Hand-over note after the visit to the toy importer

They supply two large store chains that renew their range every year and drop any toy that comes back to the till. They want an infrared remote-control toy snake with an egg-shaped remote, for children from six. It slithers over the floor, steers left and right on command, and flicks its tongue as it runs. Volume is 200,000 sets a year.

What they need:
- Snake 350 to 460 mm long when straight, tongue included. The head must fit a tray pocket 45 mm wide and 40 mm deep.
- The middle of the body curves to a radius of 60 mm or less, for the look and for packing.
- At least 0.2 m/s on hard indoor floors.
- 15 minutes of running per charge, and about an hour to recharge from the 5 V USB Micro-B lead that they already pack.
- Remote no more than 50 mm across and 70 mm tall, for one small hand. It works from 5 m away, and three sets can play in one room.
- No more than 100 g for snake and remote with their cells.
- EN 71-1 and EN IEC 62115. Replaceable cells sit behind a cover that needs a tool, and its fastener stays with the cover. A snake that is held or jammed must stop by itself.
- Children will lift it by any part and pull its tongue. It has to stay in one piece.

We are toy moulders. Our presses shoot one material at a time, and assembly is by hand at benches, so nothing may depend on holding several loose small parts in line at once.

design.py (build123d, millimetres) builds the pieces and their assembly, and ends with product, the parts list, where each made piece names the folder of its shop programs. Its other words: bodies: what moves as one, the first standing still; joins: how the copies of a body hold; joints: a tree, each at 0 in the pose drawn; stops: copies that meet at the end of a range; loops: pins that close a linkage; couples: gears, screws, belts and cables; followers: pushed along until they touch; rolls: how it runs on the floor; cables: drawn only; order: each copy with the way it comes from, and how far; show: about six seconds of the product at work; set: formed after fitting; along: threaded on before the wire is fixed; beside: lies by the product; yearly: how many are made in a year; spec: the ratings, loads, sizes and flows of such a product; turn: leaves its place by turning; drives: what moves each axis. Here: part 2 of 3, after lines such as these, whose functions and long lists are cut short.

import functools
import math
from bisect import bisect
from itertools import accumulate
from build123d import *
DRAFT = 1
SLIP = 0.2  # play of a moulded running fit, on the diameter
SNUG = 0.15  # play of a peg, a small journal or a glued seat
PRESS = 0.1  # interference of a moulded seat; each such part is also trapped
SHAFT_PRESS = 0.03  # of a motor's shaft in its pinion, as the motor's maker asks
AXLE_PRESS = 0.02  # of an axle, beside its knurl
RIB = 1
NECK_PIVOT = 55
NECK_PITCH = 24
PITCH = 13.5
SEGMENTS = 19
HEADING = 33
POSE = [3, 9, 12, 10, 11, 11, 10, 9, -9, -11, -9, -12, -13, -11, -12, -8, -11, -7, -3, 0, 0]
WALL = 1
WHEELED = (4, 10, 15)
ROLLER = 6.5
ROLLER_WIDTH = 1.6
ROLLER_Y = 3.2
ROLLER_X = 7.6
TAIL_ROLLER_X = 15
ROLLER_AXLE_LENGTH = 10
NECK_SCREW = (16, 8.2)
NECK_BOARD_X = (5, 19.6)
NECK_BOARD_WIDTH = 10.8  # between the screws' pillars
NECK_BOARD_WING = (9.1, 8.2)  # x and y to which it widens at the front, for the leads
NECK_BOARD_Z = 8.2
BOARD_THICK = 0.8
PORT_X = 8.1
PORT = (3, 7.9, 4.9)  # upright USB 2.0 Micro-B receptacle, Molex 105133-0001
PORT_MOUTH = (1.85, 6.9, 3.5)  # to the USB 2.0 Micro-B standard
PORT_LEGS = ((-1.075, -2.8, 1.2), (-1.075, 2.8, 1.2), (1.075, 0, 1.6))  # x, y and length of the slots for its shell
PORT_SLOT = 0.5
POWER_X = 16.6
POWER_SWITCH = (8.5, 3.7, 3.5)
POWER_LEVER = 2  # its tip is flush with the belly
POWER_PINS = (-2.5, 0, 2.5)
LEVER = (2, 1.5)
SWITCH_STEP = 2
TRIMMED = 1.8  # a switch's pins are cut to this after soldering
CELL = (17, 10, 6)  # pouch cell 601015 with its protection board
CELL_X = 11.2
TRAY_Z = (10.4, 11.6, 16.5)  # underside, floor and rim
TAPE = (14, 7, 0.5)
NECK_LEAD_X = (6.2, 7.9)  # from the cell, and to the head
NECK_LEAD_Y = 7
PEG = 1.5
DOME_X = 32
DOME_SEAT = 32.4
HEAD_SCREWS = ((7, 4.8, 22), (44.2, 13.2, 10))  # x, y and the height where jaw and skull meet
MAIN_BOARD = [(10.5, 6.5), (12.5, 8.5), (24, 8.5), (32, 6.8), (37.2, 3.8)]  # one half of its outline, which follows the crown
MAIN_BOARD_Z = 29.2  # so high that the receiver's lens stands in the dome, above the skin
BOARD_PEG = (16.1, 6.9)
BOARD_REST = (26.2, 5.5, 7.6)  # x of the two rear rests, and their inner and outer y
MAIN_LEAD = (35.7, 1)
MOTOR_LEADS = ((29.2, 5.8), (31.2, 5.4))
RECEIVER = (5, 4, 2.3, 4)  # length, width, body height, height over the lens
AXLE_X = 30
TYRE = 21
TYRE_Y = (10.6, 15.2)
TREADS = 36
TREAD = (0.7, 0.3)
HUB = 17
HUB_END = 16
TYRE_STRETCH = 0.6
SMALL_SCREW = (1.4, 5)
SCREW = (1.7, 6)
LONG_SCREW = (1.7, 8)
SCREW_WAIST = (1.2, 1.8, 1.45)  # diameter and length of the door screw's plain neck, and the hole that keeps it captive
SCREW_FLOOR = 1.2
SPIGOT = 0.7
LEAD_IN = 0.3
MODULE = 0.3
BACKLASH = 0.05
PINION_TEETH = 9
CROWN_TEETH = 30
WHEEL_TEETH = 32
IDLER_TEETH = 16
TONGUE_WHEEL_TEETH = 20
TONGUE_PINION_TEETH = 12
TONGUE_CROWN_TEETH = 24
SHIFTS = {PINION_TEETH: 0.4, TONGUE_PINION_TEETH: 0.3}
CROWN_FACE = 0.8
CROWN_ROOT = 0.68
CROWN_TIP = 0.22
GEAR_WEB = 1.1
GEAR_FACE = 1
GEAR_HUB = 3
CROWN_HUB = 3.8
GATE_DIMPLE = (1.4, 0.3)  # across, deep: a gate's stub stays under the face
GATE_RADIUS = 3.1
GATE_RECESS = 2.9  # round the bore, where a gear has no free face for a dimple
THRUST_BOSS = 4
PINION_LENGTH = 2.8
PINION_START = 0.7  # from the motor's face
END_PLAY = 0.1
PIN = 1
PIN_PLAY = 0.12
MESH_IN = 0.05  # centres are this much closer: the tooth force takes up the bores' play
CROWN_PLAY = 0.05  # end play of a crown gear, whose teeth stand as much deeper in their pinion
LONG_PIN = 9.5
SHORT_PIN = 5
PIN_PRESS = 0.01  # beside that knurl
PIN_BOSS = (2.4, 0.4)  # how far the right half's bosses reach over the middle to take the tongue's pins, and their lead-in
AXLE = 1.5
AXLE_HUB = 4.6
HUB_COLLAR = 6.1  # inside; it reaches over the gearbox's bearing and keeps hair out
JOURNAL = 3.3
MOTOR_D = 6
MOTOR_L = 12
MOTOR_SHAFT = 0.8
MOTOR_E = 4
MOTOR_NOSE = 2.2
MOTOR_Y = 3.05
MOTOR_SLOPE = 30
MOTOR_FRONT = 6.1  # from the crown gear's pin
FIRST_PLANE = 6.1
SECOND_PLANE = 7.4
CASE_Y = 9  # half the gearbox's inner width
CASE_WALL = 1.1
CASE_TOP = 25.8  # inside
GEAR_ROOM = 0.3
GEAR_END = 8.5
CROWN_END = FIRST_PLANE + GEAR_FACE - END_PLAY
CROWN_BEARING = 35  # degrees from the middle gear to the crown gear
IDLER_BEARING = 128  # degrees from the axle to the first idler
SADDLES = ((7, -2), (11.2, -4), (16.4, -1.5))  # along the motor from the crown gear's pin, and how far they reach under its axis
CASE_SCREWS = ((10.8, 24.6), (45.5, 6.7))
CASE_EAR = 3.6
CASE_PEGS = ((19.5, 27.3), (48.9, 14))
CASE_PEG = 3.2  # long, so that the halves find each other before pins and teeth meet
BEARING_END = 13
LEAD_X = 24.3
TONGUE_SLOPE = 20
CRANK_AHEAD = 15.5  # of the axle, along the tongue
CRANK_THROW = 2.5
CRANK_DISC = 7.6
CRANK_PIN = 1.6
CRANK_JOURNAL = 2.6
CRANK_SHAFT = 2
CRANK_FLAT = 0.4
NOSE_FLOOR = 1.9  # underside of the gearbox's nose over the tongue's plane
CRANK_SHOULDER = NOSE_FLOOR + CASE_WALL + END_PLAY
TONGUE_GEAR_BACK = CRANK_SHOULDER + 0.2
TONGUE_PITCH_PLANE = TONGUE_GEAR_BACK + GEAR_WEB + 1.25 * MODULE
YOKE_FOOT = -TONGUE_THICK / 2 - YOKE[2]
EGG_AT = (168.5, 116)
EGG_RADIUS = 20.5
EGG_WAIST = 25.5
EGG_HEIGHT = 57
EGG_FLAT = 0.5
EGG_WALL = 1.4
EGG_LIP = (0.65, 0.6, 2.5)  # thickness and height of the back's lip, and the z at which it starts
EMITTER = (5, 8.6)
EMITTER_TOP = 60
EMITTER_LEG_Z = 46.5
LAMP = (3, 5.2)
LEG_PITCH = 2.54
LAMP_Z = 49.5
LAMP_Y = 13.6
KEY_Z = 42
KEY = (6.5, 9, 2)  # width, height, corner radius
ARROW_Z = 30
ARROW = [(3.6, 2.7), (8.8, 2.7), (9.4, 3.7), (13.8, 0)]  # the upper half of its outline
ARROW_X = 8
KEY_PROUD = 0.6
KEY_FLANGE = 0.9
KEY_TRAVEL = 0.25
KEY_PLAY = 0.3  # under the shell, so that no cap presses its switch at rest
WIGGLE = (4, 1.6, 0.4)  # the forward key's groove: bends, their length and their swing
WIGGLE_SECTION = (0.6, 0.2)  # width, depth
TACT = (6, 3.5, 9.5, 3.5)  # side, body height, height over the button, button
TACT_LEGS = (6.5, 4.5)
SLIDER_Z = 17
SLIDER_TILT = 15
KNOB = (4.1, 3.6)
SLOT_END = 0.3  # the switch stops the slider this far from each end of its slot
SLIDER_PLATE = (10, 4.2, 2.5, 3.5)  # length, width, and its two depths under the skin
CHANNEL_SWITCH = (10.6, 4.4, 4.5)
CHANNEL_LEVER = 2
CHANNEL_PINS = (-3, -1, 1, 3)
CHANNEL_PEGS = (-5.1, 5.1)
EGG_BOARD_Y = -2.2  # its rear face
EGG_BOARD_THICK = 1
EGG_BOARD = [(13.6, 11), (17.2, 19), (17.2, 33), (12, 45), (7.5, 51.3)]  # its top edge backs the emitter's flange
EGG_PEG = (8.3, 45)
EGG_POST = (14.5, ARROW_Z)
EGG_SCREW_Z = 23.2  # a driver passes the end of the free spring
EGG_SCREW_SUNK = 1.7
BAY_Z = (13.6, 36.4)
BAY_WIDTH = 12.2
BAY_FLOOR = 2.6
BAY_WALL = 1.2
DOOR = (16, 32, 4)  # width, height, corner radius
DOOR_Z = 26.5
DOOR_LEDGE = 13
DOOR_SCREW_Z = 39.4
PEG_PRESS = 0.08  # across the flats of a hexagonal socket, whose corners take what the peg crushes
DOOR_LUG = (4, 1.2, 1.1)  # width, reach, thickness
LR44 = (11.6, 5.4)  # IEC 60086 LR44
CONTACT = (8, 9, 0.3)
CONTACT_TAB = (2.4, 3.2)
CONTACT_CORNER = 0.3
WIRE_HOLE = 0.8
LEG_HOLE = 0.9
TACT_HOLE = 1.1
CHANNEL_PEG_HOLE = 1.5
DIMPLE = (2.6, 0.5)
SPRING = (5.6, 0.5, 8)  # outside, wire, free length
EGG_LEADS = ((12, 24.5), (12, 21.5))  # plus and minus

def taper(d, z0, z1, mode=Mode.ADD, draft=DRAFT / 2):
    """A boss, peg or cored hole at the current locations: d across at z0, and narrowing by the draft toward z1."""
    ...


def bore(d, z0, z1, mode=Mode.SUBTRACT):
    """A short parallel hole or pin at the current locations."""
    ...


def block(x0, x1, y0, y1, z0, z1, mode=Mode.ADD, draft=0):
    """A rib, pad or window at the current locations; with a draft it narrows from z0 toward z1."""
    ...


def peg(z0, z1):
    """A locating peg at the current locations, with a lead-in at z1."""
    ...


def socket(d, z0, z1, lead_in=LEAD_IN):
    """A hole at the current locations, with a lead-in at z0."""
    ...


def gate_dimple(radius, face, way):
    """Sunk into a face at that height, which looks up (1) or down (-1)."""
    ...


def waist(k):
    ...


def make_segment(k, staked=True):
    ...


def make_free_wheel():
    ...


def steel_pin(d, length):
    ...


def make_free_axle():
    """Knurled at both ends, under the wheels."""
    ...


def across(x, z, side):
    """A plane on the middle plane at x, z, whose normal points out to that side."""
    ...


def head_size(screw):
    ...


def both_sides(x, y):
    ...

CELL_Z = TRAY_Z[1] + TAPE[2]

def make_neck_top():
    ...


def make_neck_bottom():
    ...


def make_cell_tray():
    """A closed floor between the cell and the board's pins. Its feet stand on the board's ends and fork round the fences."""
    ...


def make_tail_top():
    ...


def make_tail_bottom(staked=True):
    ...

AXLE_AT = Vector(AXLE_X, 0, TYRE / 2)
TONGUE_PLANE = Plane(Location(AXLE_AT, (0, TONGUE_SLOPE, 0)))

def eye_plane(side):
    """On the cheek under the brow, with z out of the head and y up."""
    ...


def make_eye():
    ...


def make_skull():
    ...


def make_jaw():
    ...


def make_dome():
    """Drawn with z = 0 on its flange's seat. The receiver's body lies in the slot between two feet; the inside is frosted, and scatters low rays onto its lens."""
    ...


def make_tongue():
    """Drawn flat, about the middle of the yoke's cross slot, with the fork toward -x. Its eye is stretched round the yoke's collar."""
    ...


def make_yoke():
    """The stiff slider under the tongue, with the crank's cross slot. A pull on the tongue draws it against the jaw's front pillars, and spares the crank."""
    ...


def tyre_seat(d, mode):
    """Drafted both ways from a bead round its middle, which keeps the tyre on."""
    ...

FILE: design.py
def make_hub():
    """Drawn, like the tyre, with z = 0 on the snake's middle plane."""
    inner, outer = TYRE_Y
    with BuildPart() as part:
        tyre_seat(HUB, Mode.ADD)
        chamfer(part.edges().sort_by(Axis.Z)[-1], 0.4)
        taper(HUB - 2 * WALL - 0.1, inner, outer - WALL, Mode.SUBTRACT, DRAFT)
        taper(HUB_COLLAR + 2 * WALL, outer - WALL / 2, inner)
        taper(HUB_COLLAR, inner, outer - WALL, Mode.SUBTRACT)
        bore(AXLE_HUB, BEARING_END + END_PLAY, HUB_END, Mode.ADD)
        bore(AXLE - AXLE_PRESS, inner, HUB_END)
    return part.part


def make_tyre():
    with BuildPart() as part:
        bore(TYRE, *TYRE_Y, Mode.ADD)
        fillet(part.edges().filter_by(GeomType.CIRCLE), 0.6)
        with PolarLocations(TYRE / 2, TREADS, 180 / TREADS):
            block(-TREAD[1], 1, -TREAD[0] / 2, TREAD[0] / 2, *TYRE_Y, Mode.SUBTRACT)
        tyre_seat(HUB - TYRE_STRETCH, Mode.SUBTRACT)
    return part.part


# ---------------------------------------------------------------- gears


def pitch_radius(teeth):
    """Pinions are shifted, so this is where a gear rolls on its mate."""
    return MODULE * (teeth / 2 + SHIFTS.get(teeth, 0))


def spur(teeth, z0, z1):
    """Involute teeth from z0 to z1, the first along +x."""
    shift, pressure = SHIFTS.get(teeth, 0), math.radians(20)
    base = MODULE * teeth / 2 * math.cos(pressure)
    root, tip = pitch_radius(teeth) - 1.25 * MODULE, pitch_radius(teeth) + (0.85 if shift else 1) * MODULE

    def involute(angle):
        return math.tan(angle) - angle

    def flank(radius, side, k):
        half = (math.pi / 2 + 2 * shift * math.tan(pressure) - BACKLASH / MODULE) / teeth + involute(pressure) - involute(math.acos(min(1, base / radius)))
        return Vector(radius, 0, z0).rotate(Axis.Z, math.degrees(side * half) + 360 * k / teeth)

    edges, middle = [], (root + tip) / 2
    for k in range(teeth):
        edges += [Edge.make_three_point_arc(*(flank(r, -1, k) for r in (root, middle, tip))), Edge.make_line(flank(tip, -1, k), flank(tip, 1, k)),
                  Edge.make_three_point_arc(*(flank(r, 1, k) for r in (tip, middle, root))), Edge.make_line(flank(root, 1, k), flank(root, -1, k + 1))]
    extrude(Face(Wire(edges)), z1 - z0, dir=(0, 0, 1))


def crown(teeth, level, way):
    """A disc with face teeth, whose pitch plane is z = level; they point up (way 1) or down (-1), the first along +x."""
    root, radius = level - way * 1.25 * MODULE, pitch_radius(teeth)
    bore(2 * (radius + CROWN_FACE), root, root - way * GEAR_WEB, Mode.ADD)
    with BuildSketch(Plane.YZ.offset(radius - 0.1)) as tooth:
        Polygon((-CROWN_ROOT / 2, root), (CROWN_ROOT / 2, root), (CROWN_TIP / 2, level + way * 0.9 * MODULE), (-CROWN_TIP / 2, level + way * 0.9 * MODULE), align=None)
    with PolarLocations(0, teeth):
        add(Solid.extrude(tooth.sketch.face(), (CROWN_FACE, 0, 0)))


CROWN_LEVEL = MOTOR_Y + pitch_radius(PINION_TEETH) - CROWN_PLAY
CROWN_BACK = CROWN_LEVEL + 1.25 * MODULE + GEAR_WEB


def make_motor_pinion():
    with BuildPart() as part:
        spur(PINION_TEETH, 0, PINION_LENGTH)
        bore(MOTOR_SHAFT - SHAFT_PRESS, 0, PINION_LENGTH)
    return part.part


def make_crown_gear():
    """Gears on pins are drawn with z = 0 on the gearbox's middle plane."""
    with BuildPart() as part:
        crown(CROWN_TEETH, CROWN_LEVEL, -1)
        spur(PINION_TEETH, CROWN_BACK, CROWN_END)
        taper(CROWN_HUB, CROWN_BACK, END_PLAY)
        bore(PIN + PIN_PLAY, 0, CASE_Y)
        bore(GATE_RECESS, END_PLAY, END_PLAY + GATE_DIMPLE[1])
    return part.part


def make_middle_gear():
    """It runs between its boss and the crown gear's back."""
    with BuildPart() as part:
        spur(WHEEL_TEETH, FIRST_PLANE, FIRST_PLANE + GEAR_FACE)
        spur(PINION_TEETH, FIRST_PLANE + GEAR_FACE, GEAR_END)
        bore(PIN + PIN_PLAY, 0, CASE_Y)
        gate_dimple(GATE_RADIUS, FIRST_PLANE, -1)
    return part.part


def make_axle_gear():
    """Its sleeve is the wheel's journal."""
    with BuildPart() as part:
        spur(WHEEL_TEETH, SECOND_PLANE, GEAR_END)
        bore(AXLE_HUB, SECOND_PLANE, CASE_Y - END_PLAY, Mode.ADD)
        bore(JOURNAL - PIN_PLAY, SECOND_PLANE, BEARING_END + END_PLAY, Mode.ADD)
        bore(AXLE - AXLE_PRESS, 0, HUB_END)
        gate_dimple(GATE_RADIUS, SECOND_PLANE, -1)
    return part.part


def tongue_gear_hub():
    """The long hub, the bore, and a recess round it for the gate."""
    taper(GEAR_HUB, SECOND_PLANE, PIN_BOSS[0] + END_PLAY)
    bore(PIN + PIN_PLAY, 0, CASE_Y)
    bore(GATE_RECESS, GEAR_END - GATE_DIMPLE[1], GEAR_END)


def make_idler():
    with BuildPart() as part:
        spur(IDLER_TEETH, SECOND_PLANE, GEAR_END)
        tongue_gear_hub()
    return part.part


def make_tongue_pinion():
    with BuildPart() as part:
        spur(TONGUE_WHEEL_TEETH, SECOND_PLANE, GEAR_END)
        spur(TONGUE_PINION_TEETH, pitch_radius(TONGUE_CROWN_TEETH) - 0.6, SECOND_PLANE)
        tongue_gear_hub()
    return part.part


def crank_flat(d, z0, z1, mode):
    with BuildSketch(Plane.XY.offset(z0)) as section:
        Circle(d / 2)
        with Locations((d / 2 - CRANK_FLAT, 0)):
            Rectangle(d, d, align=(Align.MIN, Align.CENTER), mode=Mode.SUBTRACT)
    extrude(section.sketch, z1 - z0, mode=mode)


def make_tongue_gear():
    """Drawn, like the crank, with z = 0 in the tongue's plane."""
    with BuildPart() as part:
        crown(TONGUE_CROWN_TEETH, TONGUE_PITCH_PLANE, 1)
        bore(CRANK_SHAFT + 2.2, CRANK_SHOULDER, TONGUE_PITCH_PLANE + 0.2, Mode.ADD)
        crank_flat(CRANK_SHAFT - PRESS / 2, CRANK_SHOULDER, TONGUE_PITCH_PLANE + 1, Mode.SUBTRACT)
        gate_dimple(GATE_RADIUS, TONGUE_GEAR_BACK, -1)
    return part.part


def make_crank():
    with BuildPart() as part:
        bore(CRANK_DISC, NOSE_FLOOR - END_PLAY - GEAR_FACE, NOSE_FLOOR - END_PLAY, Mode.ADD)
        bore(CRANK_JOURNAL, NOSE_FLOOR - END_PLAY, CRANK_SHOULDER, Mode.ADD)
        crank_flat(CRANK_SHAFT, CRANK_SHOULDER, TONGUE_PITCH_PLANE + 0.2, Mode.ADD)
        with Locations((-CRANK_THROW, 0)):
            bore(CRANK_PIN, YOKE_FOOT, NOSE_FLOOR - END_PLAY, Mode.ADD)
        chamfer(part.edges().sort_by(Axis.Z)[0], LEAD_IN)
    return part.part


# ---------------------------------------------------------------- gearbox


def toward(degrees):
    """A direction in the side view, from the tail's (0) toward up (90)."""
    return Vector(math.cos(math.radians(degrees)), 0, math.sin(math.radians(degrees)))


def bearing(start, end):
    return math.degrees(math.atan2((end - start).Z, (end - start).X))


def centres(teeth, mate):
    return pitch_radius(teeth) + pitch_radius(mate) - MESH_IN


def idler_between(first, last):
    """The pin of the second idler, above the line between the gears that it joins."""
    near, far, span = centres(IDLER_TEETH, IDLER_TEETH), centres(IDLER_TEETH, TONGUE_WHEEL_TEETH), (last - first).length
    return first + toward(bearing(first, last) - math.degrees(math.acos((near**2 + span**2 - far**2) / (2 * near * span)))) * near


MIDDLE_AT = AXLE_AT + toward(0) * centres(WHEEL_TEETH, PINION_TEETH)
CROWN_AT = MIDDLE_AT + toward(CROWN_BEARING) * centres(WHEEL_TEETH, PINION_TEETH)
TONGUE_PINION_AT = TONGUE_PLANE.from_local_coords((-CRANK_AHEAD, 0, TONGUE_PITCH_PLANE + pitch_radius(TONGUE_PINION_TEETH)))
IDLER_AT = [AXLE_AT + toward(IDLER_BEARING) * centres(WHEEL_TEETH, IDLER_TEETH)]
IDLER_AT.append(idler_between(IDLER_AT[0], TONGUE_PINION_AT))


def on_motor(along, above):
    """A point in the side view, along the motors' axis from the crown gears' pin, and above it."""
    return CROWN_AT + toward(180 - MOTOR_SLOPE) * along + toward(90 - MOTOR_SLOPE) * above


def case_outline():
    """The gearbox's inside in the side view, from under its nose, over the top, to its chin."""
    nose_x, floor = -CRANK_AHEAD - pitch_radius(TONGUE_CROWN_TEETH) - CROWN_FACE - GEAR_ROOM, NOSE_FLOOR + CASE_WALL
    front, chin = (TONGUE_PLANE.from_local_coords((x, 0, floor)) for x in (nose_x, -9.5))
    shoulder = on_motor(MOTOR_FRONT, MOTOR_D / 2 + 0.1)
    rear = CROWN_AT.X + pitch_radius(CROWN_TEETH) + CROWN_FACE + GEAR_ROOM
    keel = AXLE_AT.Z - pitch_radius(WHEEL_TEETH) - MODULE - GEAR_ROOM
    return [front, front + toward(90 - TONGUE_SLOPE) * (CASE_TOP - front.Z) / math.cos(math.radians(TONGUE_SLOPE)),
            shoulder + toward(180 - MOTOR_SLOPE) * (CASE_TOP - shoulder.Z) / math.sin(math.radians(MOTOR_SLOPE)), shoulder,
            Vector(CROWN_AT.X + 2.4, 0, shoulder.Z), Vector(rear, 0, CROWN_AT.Z + 2.4), Vector(rear, 0, CROWN_AT.Z - 2.8),
            Vector(MIDDLE_AT.X + 3, 0, keel), Vector(AXLE_X - 2.4, 0, keel), Vector(AXLE_X - 5.5, 0, AXLE_AT.Z - 2.1), chin]


CASE_OUTLINE = case_outline()


def case_face(grow, y=0):
    return Face(Wire.make_polygon(CASE_OUTLINE).offset_2d(grow, Kind.INTERSECTION).moved(Pos(0, y, 0)))


def case_body(grow, side, depth):
    """From the middle plane out to one side, with its draft."""
    lean = depth * math.tan(math.radians(0.6))
    return Solid.make_loft([case_face(grow).outer_wire(), case_face(grow - lean, side * depth).outer_wire()], ruled=True)


def case_ear(x, z, lean, reach, side, depth):
    """A lug on the joint face, which reaches toward the case."""
    with BuildSketch(Plane((x, 0, z), toward(lean), (0, side, 0))) as ear:
        Circle(CASE_EAR / 2)
        Rectangle(2 * CASE_EAR, 2 * CASE_EAR, align=(Align.MAX, Align.CENTER), mode=Mode.INTERSECT)
        Rectangle(reach, CASE_EAR, align=(Align.MIN, Align.CENTER))
    extrude(ear.sketch, depth, taper=DRAFT)


def gearbox_half(side):
    """Side -1 is the snake's left, which also carries the tongue's gears. Each half holds its own pins, gears and motor before the two are closed."""
    outside, tongue_pins, roof = CASE_Y + CASE_WALL, [*IDLER_AT, TONGUE_PINION_AT], CASE_TOP + CASE_WALL
    motor_plane = Plane(CROWN_AT, toward(180 - MOTOR_SLOPE), (0, side, 0))  # its y is above the axis on the right side
    rear, mouth, (reach, lead_in) = MOTOR_FRONT + MOTOR_L, MOTOR_Y - 1.5, PIN_BOSS

    def at(*points):
        return Locations(*[across(point.X, point.Z, side) for point in points])

    with BuildPart() as part:
        add(case_body(CASE_WALL, side, outside))
        add(case_body(0.05, side, CASE_Y), mode=Mode.SUBTRACT)
        with Locations(motor_plane):  # saddles and end stops for the motor, with a lead-in
            for along, under in SADDLES:
                block(along - 0.05, along + RIB + 0.1, side * under, side * (MOTOR_D / 2 + 0.6), CASE_Y + 0.5, mouth, draft=DRAFT / 2)
            block(MOTOR_FRONT - RIB - 0.1, MOTOR_FRONT + 0.05, side * 2.2, side * (MOTOR_D / 2 + 0.6), CASE_Y + 0.5, mouth, draft=DRAFT / 2)
            block(rear - 0.05, rear + RIB + 0.1, side * 1.5, side * (MOTOR_D / 2 + 0.1), CASE_Y + 0.5, mouth, draft=DRAFT / 2)
            block(MOTOR_FRONT - LEAD_IN, rear + LEAD_IN, -side * (MOTOR_D / 2 + LEAD_IN), side * MOTOR_D / 2, mouth, mouth + 3 * LEAD_IN, Mode.SUBTRACT, 25)
        with BuildSketch(Plane(on_motor(MOTOR_FRONT + 0.05, 0), (0, side, 0), toward(180 - MOTOR_SLOPE))):
            with Locations((MOTOR_Y + PRESS / 2 - 5, 0)):  # the can bottoms with its axis at MOTOR_Y
                SlotCenterToCenter(10, MOTOR_D - PRESS)
        extrude(amount=MOTOR_L - 0.1, mode=Mode.SUBTRACT)
        with at(AXLE_AT):
            taper(JOURNAL + 2 * CASE_WALL, outside, BEARING_END)
            bore(JOURNAL, 0, BEARING_END)
        with at(CROWN_AT):
            taper(GEAR_HUB, CASE_Y, CROWN_END + 3 * END_PLAY)
            bore(2 * PIN + 0.1, CROWN_END + CROWN_PLAY, CASE_Y, Mode.ADD)
        with at(MIDDLE_AT):
            bore(GEAR_HUB, GEAR_END + END_PLAY, CASE_Y, Mode.ADD)
        with at(*tongue_pins):
            if side < 0:
                bore(THRUST_BOSS, GEAR_END + END_PLAY, CASE_Y, Mode.ADD)
            else:
                taper(GEAR_HUB + 0.1, CASE_Y, -reach)
                socket(PIN + END_PLAY, -reach, 0.4, lead_in)
        with at(CROWN_AT, MIDDLE_AT, *(tongue_pins if side < 0 else ())):  # the pins are pressed in from outside
            socket(PIN - PIN_PRESS, outside, 0, LEAD_IN / 2)
        with Locations(TONGUE_PLANE.location * Pos(-CRANK_AHEAD, 0, 0)):
            bore(CRANK_JOURNAL + SNUG, 0, CRANK_SHOULDER)
        # The main board lies on a rib with a peg, and on a rear rest that lets the motors' leads pass
        (peg_x, peg_y), (rest_x, inner, outer) = BOARD_PEG, BOARD_REST
        block(peg_x - PEG / 2 - 0.1, peg_x + PEG / 2 + 0.1, 0, side * (peg_y + PEG), roof - 0.6, MAIN_BOARD_Z)
        with Locations((peg_x, side * peg_y)):
            peg(MAIN_BOARD_Z, MAIN_BOARD_Z + BOARD_THICK + 2 * LEAD_IN)
        block(rest_x, rest_x + RIB, 0, side * outer, roof - 0.6, roof + 0.1)
        block(rest_x, rest_x + RIB, side * inner, side * outer, roof, MAIN_BOARD_Z)
        with BuildSketch(Plane.XY.offset(CASE_TOP - 0.1)):  # way out for the motor's leads
            with Locations((LEAD_X, 0)):
                RectangleRounded(1.8, 2 * (MOTOR_Y + 2.2), 0.5)
        extrude(amount=CASE_WALL + 0.3, mode=Mode.SUBTRACT)
        for (x, z), lean in zip(CASE_SCREWS, (-TONGUE_SLOPE, 129)):
            depth = SCREW_FLOOR if side < 0 else SMALL_SCREW[1] - 0.4
            case_ear(x, z, lean, 2.1, side, depth)
            with at(Vector(x, 0, z)):
                bore(SMALL_SCREW[0] + SLIP if side < 0 else 0.8 * SMALL_SCREW[0], 0, depth)
        for (x, z), lean in zip(CASE_PEGS, (-90, 180)):
            case_ear(x, z, lean, 1.3, side, SCREW_FLOOR if side < 0 else CASE_PEG)
            with at(Vector(x, 0, z)):
                if side < 0:
                    peg(0, SLIP - CASE_PEG)
                else:
                    socket(PEG + END_PLAY, 0, CASE_PEG)
    return part.part


def make_gearbox_left():
    return gearbox_half(-1)


def make_gearbox_right():
    return gearbox_half(1)


def make_drive_axle():
    """Knurled at both ends, under the gear and the hub."""
    return steel_pin(AXLE, HUB_END - SECOND_PLANE)


def make_long_pin():
    """Knurled at z = 0, where it sits in the case's wall; so is the short one."""
    return steel_pin(PIN, LONG_PIN)


def make_short_pin():
    return steel_pin(PIN, SHORT_PIN)


# ---------------------------------------------------------------- boards of the snake


def both_halves(half):
    return [(x, -y) for x, y in half] + half[::-1]


def make_main_board():
    """Drawn under the head's x and y."""
    with BuildPart() as part:
        with BuildSketch():
            Polygon(*both_halves(MAIN_BOARD), align=None)
            with Locations(*both_halves([*MOTOR_LEADS, MAIN_LEAD])):
                Circle(WIRE_HOLE / 2, mode=Mode.SUBTRACT)
            with both_sides(*BOARD_PEG):
                Circle((PEG + SLIP) / 2, mode=Mode.SUBTRACT)
        extrude(amount=BOARD_THICK)
    return part.part


def power_board_outline():
    (front, rear), (wing_x, wing_y), half = NECK_BOARD_X, NECK_BOARD_WING, NECK_BOARD_WIDTH / 2
    return both_halves([(front, wing_y), (wing_x, wing_y), (wing_x, half + 1), (wing_x + 1, half), (rear, half)])


def make_power_board():
    """Drawn parts up, under the neck's x; it is fitted parts down."""
    with BuildPart() as part:
        with BuildSketch():
            Polygon(*power_board_outline(), align=None)
            with Locations(*[(POWER_X, y) for y in POWER_PINS]):
                Circle(LEG_HOLE / 2, mode=Mode.SUBTRACT)
            for x, y, length in PORT_LEGS:
                with Locations((PORT_X + x, y)):
                    SlotOverall(length, PORT_SLOT, rotation=90, mode=Mode.SUBTRACT)
            with Locations(*both_halves([(x, NECK_LEAD_Y) for x in NECK_LEAD_X])):
                Circle(WIRE_HOLE / 2, mode=Mode.SUBTRACT)
        extrude(amount=BOARD_THICK)
    return part.part


# ---------------------------------------------------------------- remote

# x as the remote's, y up its long axis, z toward its face; and the same from behind
FACE = Plane((0, 0, 0), (1, 0, 0), (0, -1, 0))
BACK = Plane((0, 0, 0), (-1, 0, 0), (0, 1, 0))
BOARD_FRONT = EGG_BOARD_THICK - EGG_BOARD_Y  # along FACE
KEY_FOOT = BOARD_FRONT + TACT[2]
DOOR_EDGE = DOOR_Z - DOOR[1] / 2
CELL_Y = BAY_FLOOR + LR44[0] / 2 + 0.1
CELLS_TOP = BAY_Z[1] - CONTACT[2] - DIMPLE[1]
SPRING_FITTED = CELLS_TOP - 3 * LR44[1] - BAY_Z[0] - CONTACT[2]


def egg_radius(z):
    return EGG_RADIUS * math.sqrt(1 - ((z - EGG_WAIST) / (EGG_WAIST + EGG_FLAT if z < EGG_WAIST else EGG_HEIGHT - EGG_WAIST)) ** 2)


# On the skin at the channel slider: x along its travel, z out of the egg
SLIDER_PLANE = Plane((-egg_radius(SLIDER_Z), 0, SLIDER_Z), toward(90 + SLIDER_TILT), toward(180 + SLIDER_TILT))
CHANNEL_DEPTH = SLIDER_PLATE[3] + END_PLAY
CHANNEL_AT = SLIDER_PLANE.from_local_coords((0, 0, -CHANNEL_DEPTH - CHANNEL_SWITCH[2] / 2))


@functools.cache
def egg(side, inset=0, past=0):
    """The front (-1) or back (1) half of the egg, that far under its skin, and so many degrees past the seam."""
    with BuildPart() as part:
        with BuildSketch(Plane(origin=(0, 0, 0), x_dir=(side, 0, 0), z_dir=(0, -side, 0)).rotated((0, 0, -past))):
            with BuildLine():
                lower = EllipticalCenterArc((0, EGG_WAIST), EGG_RADIUS - inset, EGG_WAIST + EGG_FLAT - inset, start_angle=-90, arc_size=90)
                upper = EllipticalCenterArc((0, EGG_WAIST), EGG_RADIUS - inset, EGG_HEIGHT - EGG_WAIST - inset, start_angle=0, arc_size=90)
                Line((0, inset - EGG_FLAT), (0, EGG_HEIGHT - inset))
            make_face()
        revolve(axis=Axis.Z, revolution_arc=180 + 2 * past)
    return part.part


def key_outline(which, grow=0):
    """The outline of the forward key (0), or of the left (-1) or right (1) arrow, seen from the front."""
    with BuildSketch() as outline:
        if which:
            Polygon(*[(which * x, ARROW_Z + way * z) for way, half in ((-which, ARROW), (which, ARROW[-2::-1])) for x, z in half], align=None)
            fillet(outline.vertices().filter_by(lambda corner: abs(corner.X) < ARROW[1][0] - 1), 1.4)
            fillet(outline.vertices().filter_by(lambda corner: abs(corner.X) > ARROW[2][0] - 0.1), 0.5)
        else:
            with Locations((0, KEY_Z)):
                RectangleRounded(*KEY)
        if grow:
            offset(amount=grow)
    return FACE * outline.sketch


def key_cap(which):
    """A curved cap with a flange under the shell, and a stem down to its switch."""
    with BuildPart() as flange:
        extrude(key_outline(which, KEY_FLANGE), EGG_RADIUS, dir=(0, -1, 0))
        add(egg(-1, EGG_WALL + KEY_PLAY), mode=Mode.INTERSECT)
    with BuildPart() as part:
        extrude(key_outline(which), EGG_RADIUS + 2, dir=(0, -1, 0))
        add(egg(-1, -KEY_PROUD), mode=Mode.INTERSECT)
        add(flange.part)
        add(egg(-1, EGG_WALL + KEY_PLAY + WALL, 5), mode=Mode.SUBTRACT)
        with Locations(FACE.location * Pos(which * ARROW_X, ARROW_Z if which else KEY_Z)):
            taper(TACT[3] - 0.4, KEY_FOOT + (4.4 if which else 3.2), KEY_FOOT, draft=DRAFT)
    return part.part


def make_forward_key():
    (bends, length, swing), (width, depth) = WIGGLE, WIGGLE_SECTION
    with BuildPart() as groove:
        with BuildSketch(FACE):
            for k in range(bends):
                z = KEY_Z + (k - bends / 2) * length
                SlotArc(Edge.make_three_point_arc((0, z), (swing * (-1) ** k, z + length / 2), (0, z + length)), width)
        extrude(amount=EGG_RADIUS + 2)
        add(egg(-1, depth - KEY_PROUD, 5), mode=Mode.SUBTRACT)
    with BuildPart() as part:
        add(key_cap(0))
        add(groove.part, mode=Mode.SUBTRACT)
    return part.part


def make_left_key():
    return key_cap(-1)


def make_right_key():
    return key_cap(1)


def seam_band(outer, inner, height):
    """A band all along the seam between two depths under the skin, which stands so far toward the front. The shells cut it off short of the foot."""
    with BuildPart() as part:
        extrude(egg(-1, outer).faces().filter_by(Plane.XZ), height, dir=(0, -1, 0))
        extrude(egg(-1, inner).faces().filter_by(Plane.XZ), height, dir=(0, -1, 0), mode=Mode.SUBTRACT)
    return part.part


def egg_shell(side):
    """Half an egg with its flat foot, the back's lip or the front's rebate, and its halves of the emitter's hole and the slider's slot."""
    thick, height, start = EGG_LIP
    with BuildPart() as part:
        add(egg(side))
        add(egg(side, EGG_WALL, 5), mode=Mode.SUBTRACT)
        if side > 0:
            add(seam_band(EGG_WALL - thick, EGG_WALL, height).split(Plane.XY.offset(start)))
        else:
            add(seam_band(EGG_WALL - thick - END_PLAY, 2 * EGG_WALL, height + END_PLAY).split(Plane.XY.offset(start - SLIP)), mode=Mode.SUBTRACT)
        block(-10, 10, -10, 10, -1, 0, Mode.SUBTRACT)
        bore(EMITTER[0] + 2 * SNUG, EGG_HEIGHT - 4, EGG_HEIGHT + 1)
        with Locations(SLIDER_PLANE):
            length, width = KNOB[0] + 2 * (SWITCH_STEP + SLOT_END), KNOB[1] + SLIP
            block(-length / 2, length / 2, -width / 2, width / 2, -3, 1, Mode.SUBTRACT)
    return part.part


def make_egg_front():
    pegs = [(side * EGG_PEG[0], EGG_PEG[1]) for side in (-1, 1)]
    with BuildPart() as fittings:
        with Locations(FACE):
            with Locations((0, EGG_SCREW_Z)):
                taper(2 * LONG_SCREW[0] + 0.6, EGG_RADIUS, BOARD_FRONT)
                taper(0.8 * LONG_SCREW[0] + 0.04, BOARD_FRONT, BOARD_FRONT + LONG_SCREW[1] + 3, Mode.SUBTRACT, 0.3)
            with Locations(*pegs):
                taper(PEG + 2.5, EGG_RADIUS, BOARD_FRONT)
                taper(PEG + 2 * LEAD_IN, BOARD_FRONT, BOARD_FRONT + 1.5 * LEAD_IN, Mode.SUBTRACT, 45)
        with BuildSketch(FACE.offset(BOARD_FRONT)):
            with Locations(*pegs):
                RegularPolygon((PEG - PEG_PRESS) / 2, 6, major_radius=False)
        extrude(amount=4, mode=Mode.SUBTRACT)
        add(egg(-1, EGG_WALL / 2), mode=Mode.INTERSECT)
    with BuildPart() as part:
        add(egg_shell(-1))
        add(fittings.part)
        for which in (-1, 0, 1):
            extrude(key_outline(which, SLIP * 0.75), EGG_RADIUS + 1, dir=(0, -1, 0), mode=Mode.SUBTRACT)
        with Locations(FACE.location * Pos(0, LAMP_Z)):
            bore(LAMP[0] + SLIP, BOARD_FRONT, EGG_RADIUS)
    return part.part


def door_prism(grow, start, lean):
    """The door's outline, grown, from that depth out through the back; lean is the draft, and opens it outward."""
    with BuildPart() as part:
        with BuildSketch(BACK.offset(start)):
            with Locations((0, DOOR_Z)):
                RectangleRounded(DOOR[0] + 2 * grow, DOOR[1] + 2 * grow, DOOR[2] + grow)
        extrude(amount=EGG_RADIUS + 1 - start, taper=-lean)
    return part.part


def bay_block(grow, start, mode):
    """The cell bay, grown, from that depth out to the door's ledge."""
    with Locations(BACK):
        lean = (DOOR_LEDGE + 0.1 - start) * math.tan(math.radians(0.6))
        wide = grow + lean
        block(-BAY_WIDTH / 2 - wide, BAY_WIDTH / 2 + wide, BAY_Z[0] - wide, BAY_Z[1] + wide, DOOR_LEDGE + 0.1, start, mode, 0.6)


def lug_window():
    """Through the door's ledge and under the skin, seen from behind."""
    width, reach, thick = DOOR_LUG
    return -width / 2 - SLIP, width / 2 + SLIP, DOOR_EDGE - reach - SLIP, DOOR_EDGE + 0.8, DOOR_LEDGE - 2 * BAY_WALL, DOOR_LEDGE + thick + SNUG


def make_egg_back():
    with BuildPart() as fittings:
        add(door_prism(BAY_WALL, DOOR_LEDGE - BAY_WALL, DRAFT))
        bay_block(BAY_WALL, BAY_FLOOR - BAY_WALL, Mode.ADD)
        with Locations(BACK):
            with Locations((0, DOOR_SCREW_Z)):
                taper(2 * SCREW[0] + 0.8, DOOR_LEDGE, DOOR_LEDGE - SCREW[1] - 0.5)
            with Locations(*[(side * x, z) for x, z in (EGG_PEG, EGG_POST) for side in (-1, 1)]):
                taper(PEG + 1.8, EGG_RADIUS, EGG_BOARD_Y)
        add(egg(1, EGG_WALL / 2, 30), mode=Mode.INTERSECT)
    with BuildPart() as part:
        add(egg_shell(1))
        add(fittings.part)
        add(door_prism(0, DOOR_LEDGE, DRAFT), mode=Mode.SUBTRACT)
        bay_block(0, BAY_FLOOR, Mode.SUBTRACT)
        with Locations(BACK):
            with Locations(*[(side * EGG_PEG[0], EGG_PEG[1]) for side in (-1, 1)]):
                peg(EGG_BOARD_Y, -BOARD_FRONT - 3)
            with Locations((0, EGG_SCREW_Z)):
                taper(head_size(LONG_SCREW) + 2.4, BAY_FLOOR - BAY_WALL, -0.3)
                taper(2 * LONG_SCREW[0] + 0.6, -0.3, EGG_BOARD_Y)
                bore(head_size(LONG_SCREW) + 0.4, BAY_FLOOR - EGG_SCREW_SUNK, BAY_FLOOR)
                bore(LONG_SCREW[0] + SLIP, EGG_BOARD_Y, BAY_FLOOR)
            with Locations((0, DOOR_SCREW_Z)):
                taper(0.8 * SCREW[0] + 0.04, DOOR_LEDGE, DOOR_LEDGE - SCREW[1] + 0.5, Mode.SUBTRACT, 0.3)
            for z, way in zip(BAY_Z, (1, -1)):  # slots for the contacts' tabs
                block(-(CONTACT_TAB[0] + SLIP) / 2, (CONTACT_TAB[0] + SLIP) / 2, z, z + way * (CONTACT[2] + SNUG), 0, BAY_FLOOR, Mode.SUBTRACT)
            block(*lug_window(), Mode.SUBTRACT)
    return part.part

def make_cell_door():
    """Its lug hooks under the shell at one end, and a captive screw holds the other: the thread is driven through the small hole once, and the neck then turns free in it."""
    width, reach, thick = DOOR_LUG
    with BuildPart() as hollow:
        add(door_prism(-SNUG - BAY_WALL, DOOR_LEDGE - 1, -DRAFT))
        add(egg(1, EGG_WALL), mode=Mode.INTERSECT)
        with Locations(BACK):
            block(-BAY_WALL / 2, BAY_WALL / 2, CELLS_TOP - 3 * LR44[1], CELLS_TOP, EGG_RADIUS, CELL_Y + LR44[0] / 2 + SLIP, Mode.SUBTRACT, DRAFT / 2)
            with Locations((0, DOOR_SCREW_Z)):
                taper(head_size(SCREW) + 2.6, EGG_RADIUS, DOOR_LEDGE - 2, Mode.SUBTRACT)
    with BuildPart() as part:
        add(door_prism(-SNUG, DOOR_LEDGE, DRAFT))
        add(egg(1), mode=Mode.INTERSECT)
        add(hollow.part, mode=Mode.SUBTRACT)
        with Locations(BACK):
            block(-width / 2, width / 2, DOOR_EDGE - reach, DOOR_EDGE + BAY_WALL / 2, DOOR_LEDGE, DOOR_LEDGE + thick)
        with Locations(BACK.location * Pos(0, DOOR_SCREW_Z)):
            taper(head_size(SCREW) + 0.5, EGG_RADIUS, DOOR_LEDGE + SCREW_FLOOR, Mode.SUBTRACT)
            bore(SCREW_WAIST[2], DOOR_LEDGE, EGG_RADIUS)
    return part.part


def make_channel_slider():
    """It sits loose on the switch's lever, and the shells trap its plate. Drawn with z = 0 on the egg's skin."""
    length, width, top, bottom = SLIDER_PLATE
    with BuildPart() as part:
        block(-length / 2, length / 2, -width / 2, width / 2, -bottom, -top)
        block(-KNOB[0] / 2, KNOB[0] / 2, -KNOB[1] / 2, KNOB[1] / 2, -top, 0.5, draft=DRAFT)
        chamfer(part.faces().sort_by(Axis.Z)[-1].edges(), 0.4)
        block(-(LEVER[0] + SNUG) / 2, (LEVER[0] + SNUG) / 2, -(LEVER[1] + SNUG) / 2, (LEVER[1] + SNUG) / 2, -bottom, -0.8, Mode.SUBTRACT)
    return part.part


def contact_blank():
    """A plate with a dimple about the origin, and a straight solder tab toward -y."""
    (width, height, thick), (top, rise) = CONTACT, DIMPLE
    foot = CELL_Y - BAY_FLOOR
    with BuildPart() as part:
        with BuildSketch() as blank:
            with Locations((0, -foot)):
                Rectangle(width, height, align=(Align.CENTER, Align.MIN))
                Rectangle(*CONTACT_TAB, align=(Align.CENTER, Align.MAX))
            fillet(blank.vertices(), CONTACT_CORNER)
        extrude(amount=thick)
        taper(top + 2 * rise, thick, thick + rise, draft=45)
        taper(top + 2 * rise, 0, rise, Mode.SUBTRACT, 45)
    return part.part


def make_contact():
    """As set: its tab is bent over behind the bay's floor."""
    thick, (tab, reach) = CONTACT[2], CONTACT_TAB
    straight = BAY_WALL + 0.05 - thick
    bend, leg = BAY_FLOOR - CELL_Y - straight, reach - straight - 0.75 * math.pi * thick
    with BuildPart() as part:
        add(contact_blank())
        split(bisect_by=Plane.XZ.offset(-bend), keep=Keep.BOTTOM)
        revolve(part.faces().sort_by(Axis.Y)[0], Axis((0, bend, 2 * thick), (-1, 0, 0)), 90)
        block(-tab / 2, tab / 2, bend - 2 * thick, bend - thick, 2 * thick, 2 * thick + leg)
        fillet(part.edges().filter_by(Axis.Y).group_by(Axis.Z)[-1], CONTACT_CORNER)
    return part.part


def make_cell_spring():
    with BuildPart() as part:
        bore(SPRING[0], 0, SPRING_FITTED, Mode.ADD)
        bore(SPRING[0] - 2 * SPRING[1], 0, SPRING_FITTED)
    return part.part


KEYS = {"forward": (0, KEY_Z), "left": (-ARROW_X, ARROW_Z), "right": (ARROW_X, ARROW_Z)}


def channel_holes(offsets):
    return [(CHANNEL_AT.X + toward(90 + SLIDER_TILT).X * k, CHANNEL_AT.Z + toward(90 + SLIDER_TILT).Z * k) for k in offsets]


def remote_board_outline():
    return EGG_BOARD + [(-x, z) for x, z in EGG_BOARD[::-1]]


def make_remote_board():
    """Drawn with y up the egg's axis and the keys' side up."""
    holes = {LONG_SCREW[0] + SLIP: [(0, EGG_SCREW_Z)], PEG + SLIP: [(side * EGG_PEG[0], EGG_PEG[1]) for side in (-1, 1)],
             TACT_HOLE: [(x + a * TACT_LEGS[0] / 2, z + b * TACT_LEGS[1] / 2) for x, z in KEYS.values() for a in (-1, 1) for b in (-1, 1)],
             LEG_HOLE: channel_holes(CHANNEL_PINS) + [(side * LEG_PITCH / 2, z) for side in (-1, 1) for z in (LAMP_Z, EMITTER_LEG_Z)], CHANNEL_PEG_HOLE: channel_holes(CHANNEL_PEGS), WIRE_HOLE: EGG_LEADS}
    with BuildPart() as part:
        with BuildSketch():
            Polygon(*remote_board_outline(), align=None)
            for d, places in holes.items():
                with Locations(*places):
                    Circle(d / 2, mode=Mode.SUBTRACT)
        extrude(amount=EGG_BOARD_THICK)
    return part.part


# ---------------------------------------------------------------- bought parts


def make_motor_can():
    with BuildPart() as part:
        bore(MOTOR_D, -MOTOR_L, 0, Mode.ADD)
        fillet(part.edges().group_by(Axis.Z)[-1], 0.4)
        bore(MOTOR_NOSE, 0, 0.5, Mode.ADD)
        bore(MOTOR_D - 1, -MOTOR_L, 0.4 - MOTOR_L)
        bore(MOTOR_SHAFT + 0.06, 2 - MOTOR_L, 0.5)
    return part.part


def make_motor_shaft():
    with BuildPart() as part:
        bore(MOTOR_SHAFT, 3 - MOTOR_L, MOTOR_E, Mode.ADD)
        chamfer(part.edges().group_by(Axis.Z)[-1], 0.1)
    return part.part


def tapping_screw(screw):
    """A pan head with a cross recess, bearing on z = 0."""
    (d, length), head = screw, head_size(screw)
    with BuildPart() as part:
        bore(head, 0, 0.8 * d, Mode.ADD)
        fillet(part.edges().sort_by(Axis.Z)[-1], 0.35 * d)
        bore(d, 0.8 * d - length, 0, Mode.ADD)
        taper(d, 0.8 * d - length, -length, draft=26)
        with PolarLocations(0, 2, angular_range=180):
            block(-0.5 * d, 0.5 * d, -0.11 * d, 0.11 * d, 0.3 * d, d, Mode.SUBTRACT)
    return part.part


def make_door_screw():
    """A captive screw: its thread starts below a plain neck."""
    neck, length, _ = SCREW_WAIST
    with BuildPart() as part:
        add(tapping_screw(SCREW))
        bore(2 * SCREW[0], -length, 0)
        bore(neck, -length, 0, Mode.ADD)
    return part.part


def slide_switch_body(size, ways, pins, pegs=(), turn=0):
    """Seated on z = 0 with its pins trimmed, travel along x; the lever points up, or to -y when turned by 90 degrees."""
    length, width, height = size
    with BuildPart() as part:
        with Locations(Location((0, 0, (width if turn else height) / 2), (turn, 0, 0))):
            Box(length, width, height)
            with Locations((0, 0, height / 2)):
                Box(LEVER[0] + SWITCH_STEP * (ways - 1) + 0.02, LEVER[1] + 0.1, 2, mode=Mode.SUBTRACT)
        for places, wide, thick in ((pins, 0.6, 0.4), (pegs, 0.3, 1.1)):
            for x in places:
                block(x - wide / 2, x + wide / 2, -thick / 2, thick / 2, -TRIMMED, 0)
    return part.part


def slide_switch_lever(reach):
    """z = 0 is the face of the switch that it stands out of."""
    with BuildPart() as part:
        block(-LEVER[0] / 2, LEVER[0] / 2, -LEVER[1] / 2, LEVER[1] / 2, -0.95, reach)
    return part.part


def make_charging_port():
    """Seated on z = 0 with its mouth up."""
    (thick, width, height), (gap, span, depth) = PORT, PORT_MOUTH
    with BuildPart() as part:
        with BuildSketch():
            RectangleRounded(thick, width, 0.6)
        extrude(amount=height)
        with BuildSketch(Plane.XY.offset(height)) as mouth:
            Rectangle(gap, span)
            chamfer(mouth.vertices().group_by(Axis.X)[0], 0.75)
            with Locations((0.3, 0)):
                Rectangle(0.6, 5, mode=Mode.SUBTRACT)
        extrude(amount=-depth, mode=Mode.SUBTRACT)
        for x, y, length in PORT_LEGS:
            block(x - 0.15, x + 0.15, y - length / 2 + 0.2, y + length / 2 - 0.2, -BOARD_THICK - 0.3, 0)
    return part.part


def make_cell():
    with BuildPart() as part:
        Box(*CELL, align=(Align.CENTER, Align.CENTER, Align.MIN))
        fillet(part.edges().filter_by(Axis.X), 1.5)
    return part.part


def make_cell_tape():
    with BuildPart() as part:
        Box(*TAPE, align=(Align.CENTER, Align.CENTER, Align.MIN))
    return part.part


def make_receiver():
    length, width, body, top = RECEIVER
    with BuildPart() as part:
        block(-width / 2, width / 2, -length / 2, length / 2, 0, body)
        bore(3.2, body, top, Mode.ADD)
        fillet(part.edges().sort_by(Axis.Z)[-1], 1.5)
        with GridLocations(2.54, 6, 2, 2):
            block(-0.25, 0.25, -0.5, 0.5, 0, 0.4)
    return part.part


def make_tact_switch():
    side, height, _, button = TACT
    with BuildPart() as part:
        block(-side / 2, side / 2, -side / 2, side / 2, 0, height)
        bore(button + 0.1, height - 0.8 - KEY_TRAVEL, height)
        with GridLocations(*TACT_LEGS, 2, 2):
            block(-0.15, 0.15, -0.35, 0.35, -3.5, 1)
        with GridLocations(1, TACT_LEGS[1], 1, 2):
            block(-TACT_LEGS[0] / 2 - 0.15, TACT_LEGS[0] / 2 + 0.15, -0.35, 0.35, 1, 1.3)
    return part.part


def make_tact_button():
    with BuildPart() as part:
        bore(TACT[3], TACT[1] - 0.8, TACT[2], Mode.ADD)
        chamfer(part.edges().sort_by(Axis.Z)[-1], 0.15)
    return part.part


def led(d, height, legs, bent=0):
    """Its flange stands on z = 0; the legs run down, and may end in a bend toward -y."""
    with BuildPart() as part:
        bore(d, 1, height, Mode.ADD)
        fillet(part.edges().sort_by(Axis.Z)[-1], d / 2 - 0.01)
        bore(d + 0.8, 0, 1, Mode.ADD)
        with GridLocations(LEG_PITCH, 1, 2, 1):
            block(-0.25, 0.25, -0.25, 0.25, -legs, 0)
            if bent:
                block(-0.25, 0.25, -bent, 0, -legs, 0.5 - legs)
    return part.part


def make_emitter():
    return led(*EMITTER, EMITTER_TOP - EMITTER[1] - EMITTER_LEG_Z + 0.25, BOARD_FRONT + 1)


def make_lamp():
    return led(*LAMP, LAMP_Y - LAMP[1] + EGG_BOARD_Y + 0.8)


def make_button_cell():
    """Its plus can is up."""
    with BuildPart() as part:
        bore(LR44[0], 0.4, LR44[1], Mode.ADD)
        fillet(part.edges().filter_by(GeomType.CIRCLE), 0.4)
        bore(LR44[0] - 2.8, 0, 0.4, Mode.ADD)
    return part.part


# ---------------------------------------------------------------- places

PLACES = list(accumulate(zip([NECK_PIVOT, NECK_PITCH] + [PITCH] * SEGMENTS, POSE), lambda at, step: at * Location((step[0], 0, 0), step[1]), initial=Location((0, 0, 0), HEADING)))
IN_HEAD, IN_NECK, IN_TAIL = PLACES[0], PLACES[1], PLACES[-1]
IN_EGG = Pos(*EGG_AT, 0)
LINKS = ["head", "neck", *[f"segment {k}" for k in range(1, SEGMENTS + 1)], "tail"]
SEGMENT_COPIES = [f"Segment {k:02}-1" for k in range(1, SEGMENTS + 1)]
SIDES = {"left": -1, "right": 1}
ROLLER_LINKS = [(k + 1, ROLLER_X) for k in WHEELED] + [(SEGMENTS + 2, TAIL_ROLLER_X)]
ROLLER_PLACES = [PLACES[link] * across(x, ROLLER / 2, 1).location for link, x in ROLLER_LINKS]
OVER = Rot(180, 0, 0)


def meshed(phase, at, teeth, mate_at, mate_teeth):
    """Where the first tooth of a gear's mate points."""
    line = bearing(at, mate_at)
    return line + 180 + 180 / mate_teeth - (phase - line) * teeth / mate_teeth


TONGUE_PINION_PHASE = 180 / TONGUE_PINION_TEETH - 90 - TONGUE_SLOPE
FRONT_IDLER_PHASE = meshed(TONGUE_PINION_PHASE, TONGUE_PINION_AT, TONGUE_WHEEL_TEETH, IDLER_AT[1], IDLER_TEETH)
REAR_IDLER_PHASE = meshed(FRONT_IDLER_PHASE, IDLER_AT[1], IDLER_TEETH, IDLER_AT[0], IDLER_TEETH)
AXLE_PHASE = meshed(REAR_IDLER_PHASE, IDLER_AT[0], IDLER_TEETH, AXLE_AT, WHEEL_TEETH)
MIDDLE_PHASE = meshed(AXLE_PHASE, AXLE_AT, WHEEL_TEETH, MIDDLE_AT, PINION_TEETH)
CROWN_PHASE = meshed(MIDDLE_PHASE, MIDDLE_AT, WHEEL_TEETH, CROWN_AT, PINION_TEETH)
MOTOR_PHASE = (CROWN_PHASE - 180 + MOTOR_SLOPE) * CROWN_TEETH / PINION_TEETH + 180 / PINION_TEETH


def on_pin(at, side, phase=0, y=0):
    """On an axis across the head, so far out to that side."""
    return IN_HEAD * across(at.X, at.Z, side).location * Location((0, 0, y), -side * phase)


def motor_place(side, ahead=0):
    """On a motor's axis, so far ahead of its front face."""
    face = Plane(on_motor(MOTOR_FRONT, 0) + Vector(0, side * MOTOR_Y, 0), (0, side, 0), toward(-MOTOR_SLOPE))
    return IN_HEAD * face.location * Location((0, 0, ahead), -side * MOTOR_PHASE)


def pin_place(at, side):
    """Pressed in from that side until it is flush with the gearbox's wall."""
    return on_pin(at, side, y=CASE_Y + CASE_WALL) * OVER


def screw_places(link, x, y, joint):
    return [link * Pos(x, side * y, joint - SPIGOT - SCREW_FLOOR) * OVER for side in (-1, 1)]


LONG_PINS = [(CROWN_AT, -1), (CROWN_AT, 1), *[(at, -1) for at in (*IDLER_AT, TONGUE_PINION_AT)]]
CRANK_PLACE = IN_HEAD * TONGUE_PLANE.location * Pos(-CRANK_AHEAD, 0, 0)
TONGUE_PLACE = CRANK_PLACE * Pos(-CRANK_THROW, 0, 0)
POWER_PLACE = IN_NECK * Pos(POWER_X, 0, NECK_BOARD_Z) * OVER * Rot(0, 0, 90)
POWER_LEVER_PLACE = POWER_PLACE * Pos(SWITCH_STEP / 2, 0, POWER_SWITCH[2])
ON_FACE, ON_BACK, SLIDER_PLACE = IN_EGG * FACE.location, IN_EGG * BACK.location, IN_EGG * SLIDER_PLANE.location
KEY_PLACES = [ON_FACE * Pos(x, z, BOARD_FRONT) for x, z in KEYS.values()]

if __name__ == "__main__":
    segment = {k: make_segment(k) for k in range(1, SEGMENTS + 1)}
    eye, hub, tyre, free_wheel, contact = make_eye(), make_hub(), make_tyre(), make_free_wheel(), make_contact()
    motor_pinion, crown_gear, middle_gear, axle_gear, idler = make_motor_pinion(), make_crown_gear(), make_middle_gear(), make_axle_gear(), make_idler()
    motor_can, motor_shaft, drive_axle = make_motor_can(), make_motor_shaft(), make_drive_axle()
    long_pin, short_pin, free_axle = make_long_pin(), make_short_pin(), make_free_axle()
    screw, small_screw = tapping_screw(SCREW), tapping_screw(SMALL_SCREW)
    tact_switch, tact_button, button_cell = make_tact_switch(), make_tact_button(), make_button_cell()
    assembly = Compound(children=[
        IN_HEAD * make_jaw(),  # Jaw-1
        IN_HEAD * make_skull(),  # Skull-1
        *[IN_HEAD * eye_plane(side).location * eye for side in (-1, 1)],  # Eye
        IN_HEAD * Pos(DOME_X, 0, DOME_SEAT) * make_dome(),  # Dome-1
        *[place * screw for row in HEAD_SCREWS for place in screw_places(IN_HEAD, *row)],  # Head screw
        IN_HEAD * Pos(0, 0, MAIN_BOARD_Z) * make_main_board(),  # Main board-1
        IN_HEAD * Pos(DOME_X, 0, MAIN_BOARD_Z + BOARD_THICK) * make_receiver(),  # Receiver-1
        IN_HEAD * make_gearbox_left(),  # Gearbox left-1
        IN_HEAD * make_gearbox_right(),  # Gearbox right-1
        *[on_pin(Vector(x, 0, z), -1, y=SCREW_FLOOR) * small_screw for x, z in CASE_SCREWS],  # Gearbox screw
        *[pin_place(at, side) * long_pin for at, side in LONG_PINS],  # Long pin
        *[pin_place(MIDDLE_AT, side) * short_pin for side in (-1, 1)],  # Short pin
        *[motor_place(side) * motor_can for side in (-1, 1)],  # Motor
        *[motor_place(side) * motor_shaft for side in (-1, 1)],  # Motor shaft
        *[motor_place(side, PINION_START) * motor_pinion for side in (-1, 1)],  # Motor pinion
        *[on_pin(CROWN_AT, side, CROWN_PHASE) * crown_gear for side in (-1, 1)],  # Crown gear
        *[on_pin(MIDDLE_AT, side, MIDDLE_PHASE) * middle_gear for side in (-1, 1)],  # Middle gear
        *[on_pin(AXLE_AT, side, AXLE_PHASE) * axle_gear for side in (-1, 1)],  # Axle gear
        *[on_pin(AXLE_AT, side, y=SECOND_PLANE) * drive_axle for side in (-1, 1)],  # Drive axle
        *[on_pin(AXLE_AT, side) * hub for side in (-1, 1)],  # Hub
        *[on_pin(AXLE_AT, side) * tyre for side in (-1, 1)],  # Tyre
        on_pin(IDLER_AT[0], -1, REAR_IDLER_PHASE) * idler,  # Idler-1
        on_pin(IDLER_AT[1], -1, FRONT_IDLER_PHASE) * idler,  # Idler-2
        on_pin(TONGUE_PINION_AT, -1, TONGUE_PINION_PHASE) * make_tongue_pinion(),  # Tongue pinion-1
        CRANK_PLACE * make_tongue_gear(),  # Tongue gear-1
        CRANK_PLACE * make_crank(),  # Crank-1
        TONGUE_PLACE * make_yoke(),  # Yoke-1
        TONGUE_PLACE * make_tongue(),  # Tongue-1
        IN_NECK * make_neck_bottom(),  # Neck bottom-1
        IN_NECK * make_neck_top(),  # Neck top-1
        *[place * small_screw for place in screw_places(IN_NECK, *NECK_SCREW, waist(0))],  # Neck screw
        IN_NECK * Pos(0, 0, NECK_BOARD_Z + BOARD_THICK) * OVER * make_power_board(),  # Power board-1
        POWER_PLACE * slide_switch_body(POWER_SWITCH, 2, POWER_PINS),  # Power switch-1
        POWER_LEVER_PLACE * slide_switch_lever(POWER_LEVER),  # Power lever-1
        IN_NECK * Pos(PORT_X, 0, NECK_BOARD_Z) * OVER * make_charging_port(),  # Charging port-1
        IN_NECK * make_cell_tray(),  # Cell tray-1
        IN_NECK * Pos(CELL_X, 0, TRAY_Z[1]) * make_cell_tape(),  # Cell tape-1
        IN_NECK * Pos(CELL_X, 0, CELL_Z) * make_cell(),  # Lithium cell-1
        PLACES[2] * segment[1],  # Segment 01-1
        PLACES[3] * segment[2],  # Segment 02-1
        PLACES[4] * segment[3],  # Segment 03-1
        PLACES[5] * segment[4],  # Segment 04-1
        PLACES[6] * segment[5],  # Segment 05-1
        PLACES[7] * segment[6],  # Segment 06-1
        PLACES[8] * segment[7],  # Segment 07-1
        PLACES[9] * segment[8],  # Segment 08-1
        PLACES[10] * segment[9],  # Segment 09-1
        PLACES[11] * segment[10],  # Segment 10-1
        PLACES[12] * segment[11],  # Segment 11-1
        PLACES[13] * segment[12],  # Segment 12-1
        PLACES[14] * segment[13],  # Segment 13-1
        PLACES[15] * segment[14],  # Segment 14-1
        PLACES[16] * segment[15],  # Segment 15-1
        PLACES[17] * segment[16],  # Segment 16-1
        PLACES[18] * segment[17],  # Segment 17-1
        PLACES[19] * segment[18],  # Segment 18-1
        PLACES[20] * segment[19],  # Segment 19-1
        IN_TAIL * make_tail_bottom(),  # Tail bottom-1
        IN_TAIL * make_tail_top(),  # Tail top-1
        *[place * Pos(0, 0, -ROLLER_AXLE_LENGTH / 2) * free_axle for place in ROLLER_PLACES],  # Free axle
        *[place * Pos(0, 0, y) * free_wheel for place in ROLLER_PLACES for y in (-ROLLER_Y - ROLLER_WIDTH, ROLLER_Y)],  # Free wheel
        IN_EGG * make_egg_front(),  # Egg front-1
        IN_EGG * make_egg_back(),  # Egg back-1
        IN_EGG * make_forward_key(),  # Forward key-1
        IN_EGG * make_left_key(),  # Left key-1
        IN_EGG * make_right_key(),  # Right key-1
        ON_FACE * Pos(0, 0, -EGG_BOARD_Y) * make_remote_board(),  # Remote board-1
        *[place * tact_switch for place in KEY_PLACES],  # Key switch
        *[place * tact_button for place in KEY_PLACES],  # Key switch button
        IN_EGG * Plane(CHANNEL_AT + Vector(0, EGG_BOARD_Y, 0), SLIDER_PLANE.x_dir, (0, 1, 0)).location * slide_switch_body(CHANNEL_SWITCH, 3, CHANNEL_PINS, CHANNEL_PEGS, 90),  # Channel switch-1
        SLIDER_PLACE * Pos(0, 0, -CHANNEL_DEPTH) * slide_switch_lever(CHANNEL_LEVER),  # Channel lever-1
        SLIDER_PLACE * make_channel_slider(),  # Channel slider-1
        IN_EGG * Pos(0, 0, EMITTER_TOP - EMITTER[1]) * make_emitter(),  # Emitter-1
        ON_FACE * Pos(0, LAMP_Z, LAMP_Y - LAMP[1]) * make_lamp(),  # Lamp-1
        IN_EGG * Pos(0, CELL_Y, BAY_Z[0]) * contact,  # Contact-1
        IN_EGG * Pos(0, CELL_Y, BAY_Z[1]) * Rot(0, 180, 0) * contact,  # Contact-2
        IN_EGG * Pos(0, CELL_Y, BAY_Z[0] + CONTACT[2]) * make_cell_spring(),  # Cell spring-1
        *[IN_EGG * Pos(0, CELL_Y, CELLS_TOP - k * LR44[1]) * button_cell for k in (1, 2, 3)],  # Button cell
        ON_BACK * Pos(0, EGG_SCREW_Z, BAY_FLOOR - EGG_SCREW_SUNK) * tapping_screw(LONG_SCREW),  # Egg screw-1
        IN_EGG * make_cell_door(),  # Cell door-1
        ON_BACK * Pos(0, DOOR_SCREW_Z, DOOR_LEDGE + SCREW_FLOOR) * make_door_screw(),  # Door screw-1
    ])


# ---------------------------------------------------------------- product


def spot(place, *point):
    return [round(v, 3) for v in (place * Pos(*point)).position]


def way(place, *direction):
    return [round(v, 5) for v in (place * Pos(*direction)).position - place.position]


def moulded(name, material, finish):
    staked = {"set": True} if f"{name}-1" in ROLLER_COPIES else {}
    return {name: {"folder": name.lower().replace(" ", "_"), "material": material, "finish": finish, **staked}}


def hinge(name, on, place, axis=None, **more):
    return {"name": name, "type": "hinge", "on": on, "moves": name, "at": spot(place, 0, 0, 0), "axis": axis or way(place, 0, 0, 1), **more}


def slide(name, on, place, axis, travel, **more):
    return {"name": name, "type": "slide", "on": on, "moves": name, "at": spot(place, 0, 0, 0), "axis": way(place, *axis), "range": travel, **more}


def gears(follower, driver, ratio, *copies):
    return {"follows": follower, "drive": driver, "ratio": ratio, "between": list(copies)}


def put(copies, direction=None, travel=30):
    step = {"put": [copies] if isinstance(copies, str) else list(copies)}
    return {**step, "from": direction, "travel": travel} if direction else step


def group(name, *steps):
    return {"group": name, "steps": list(steps)}
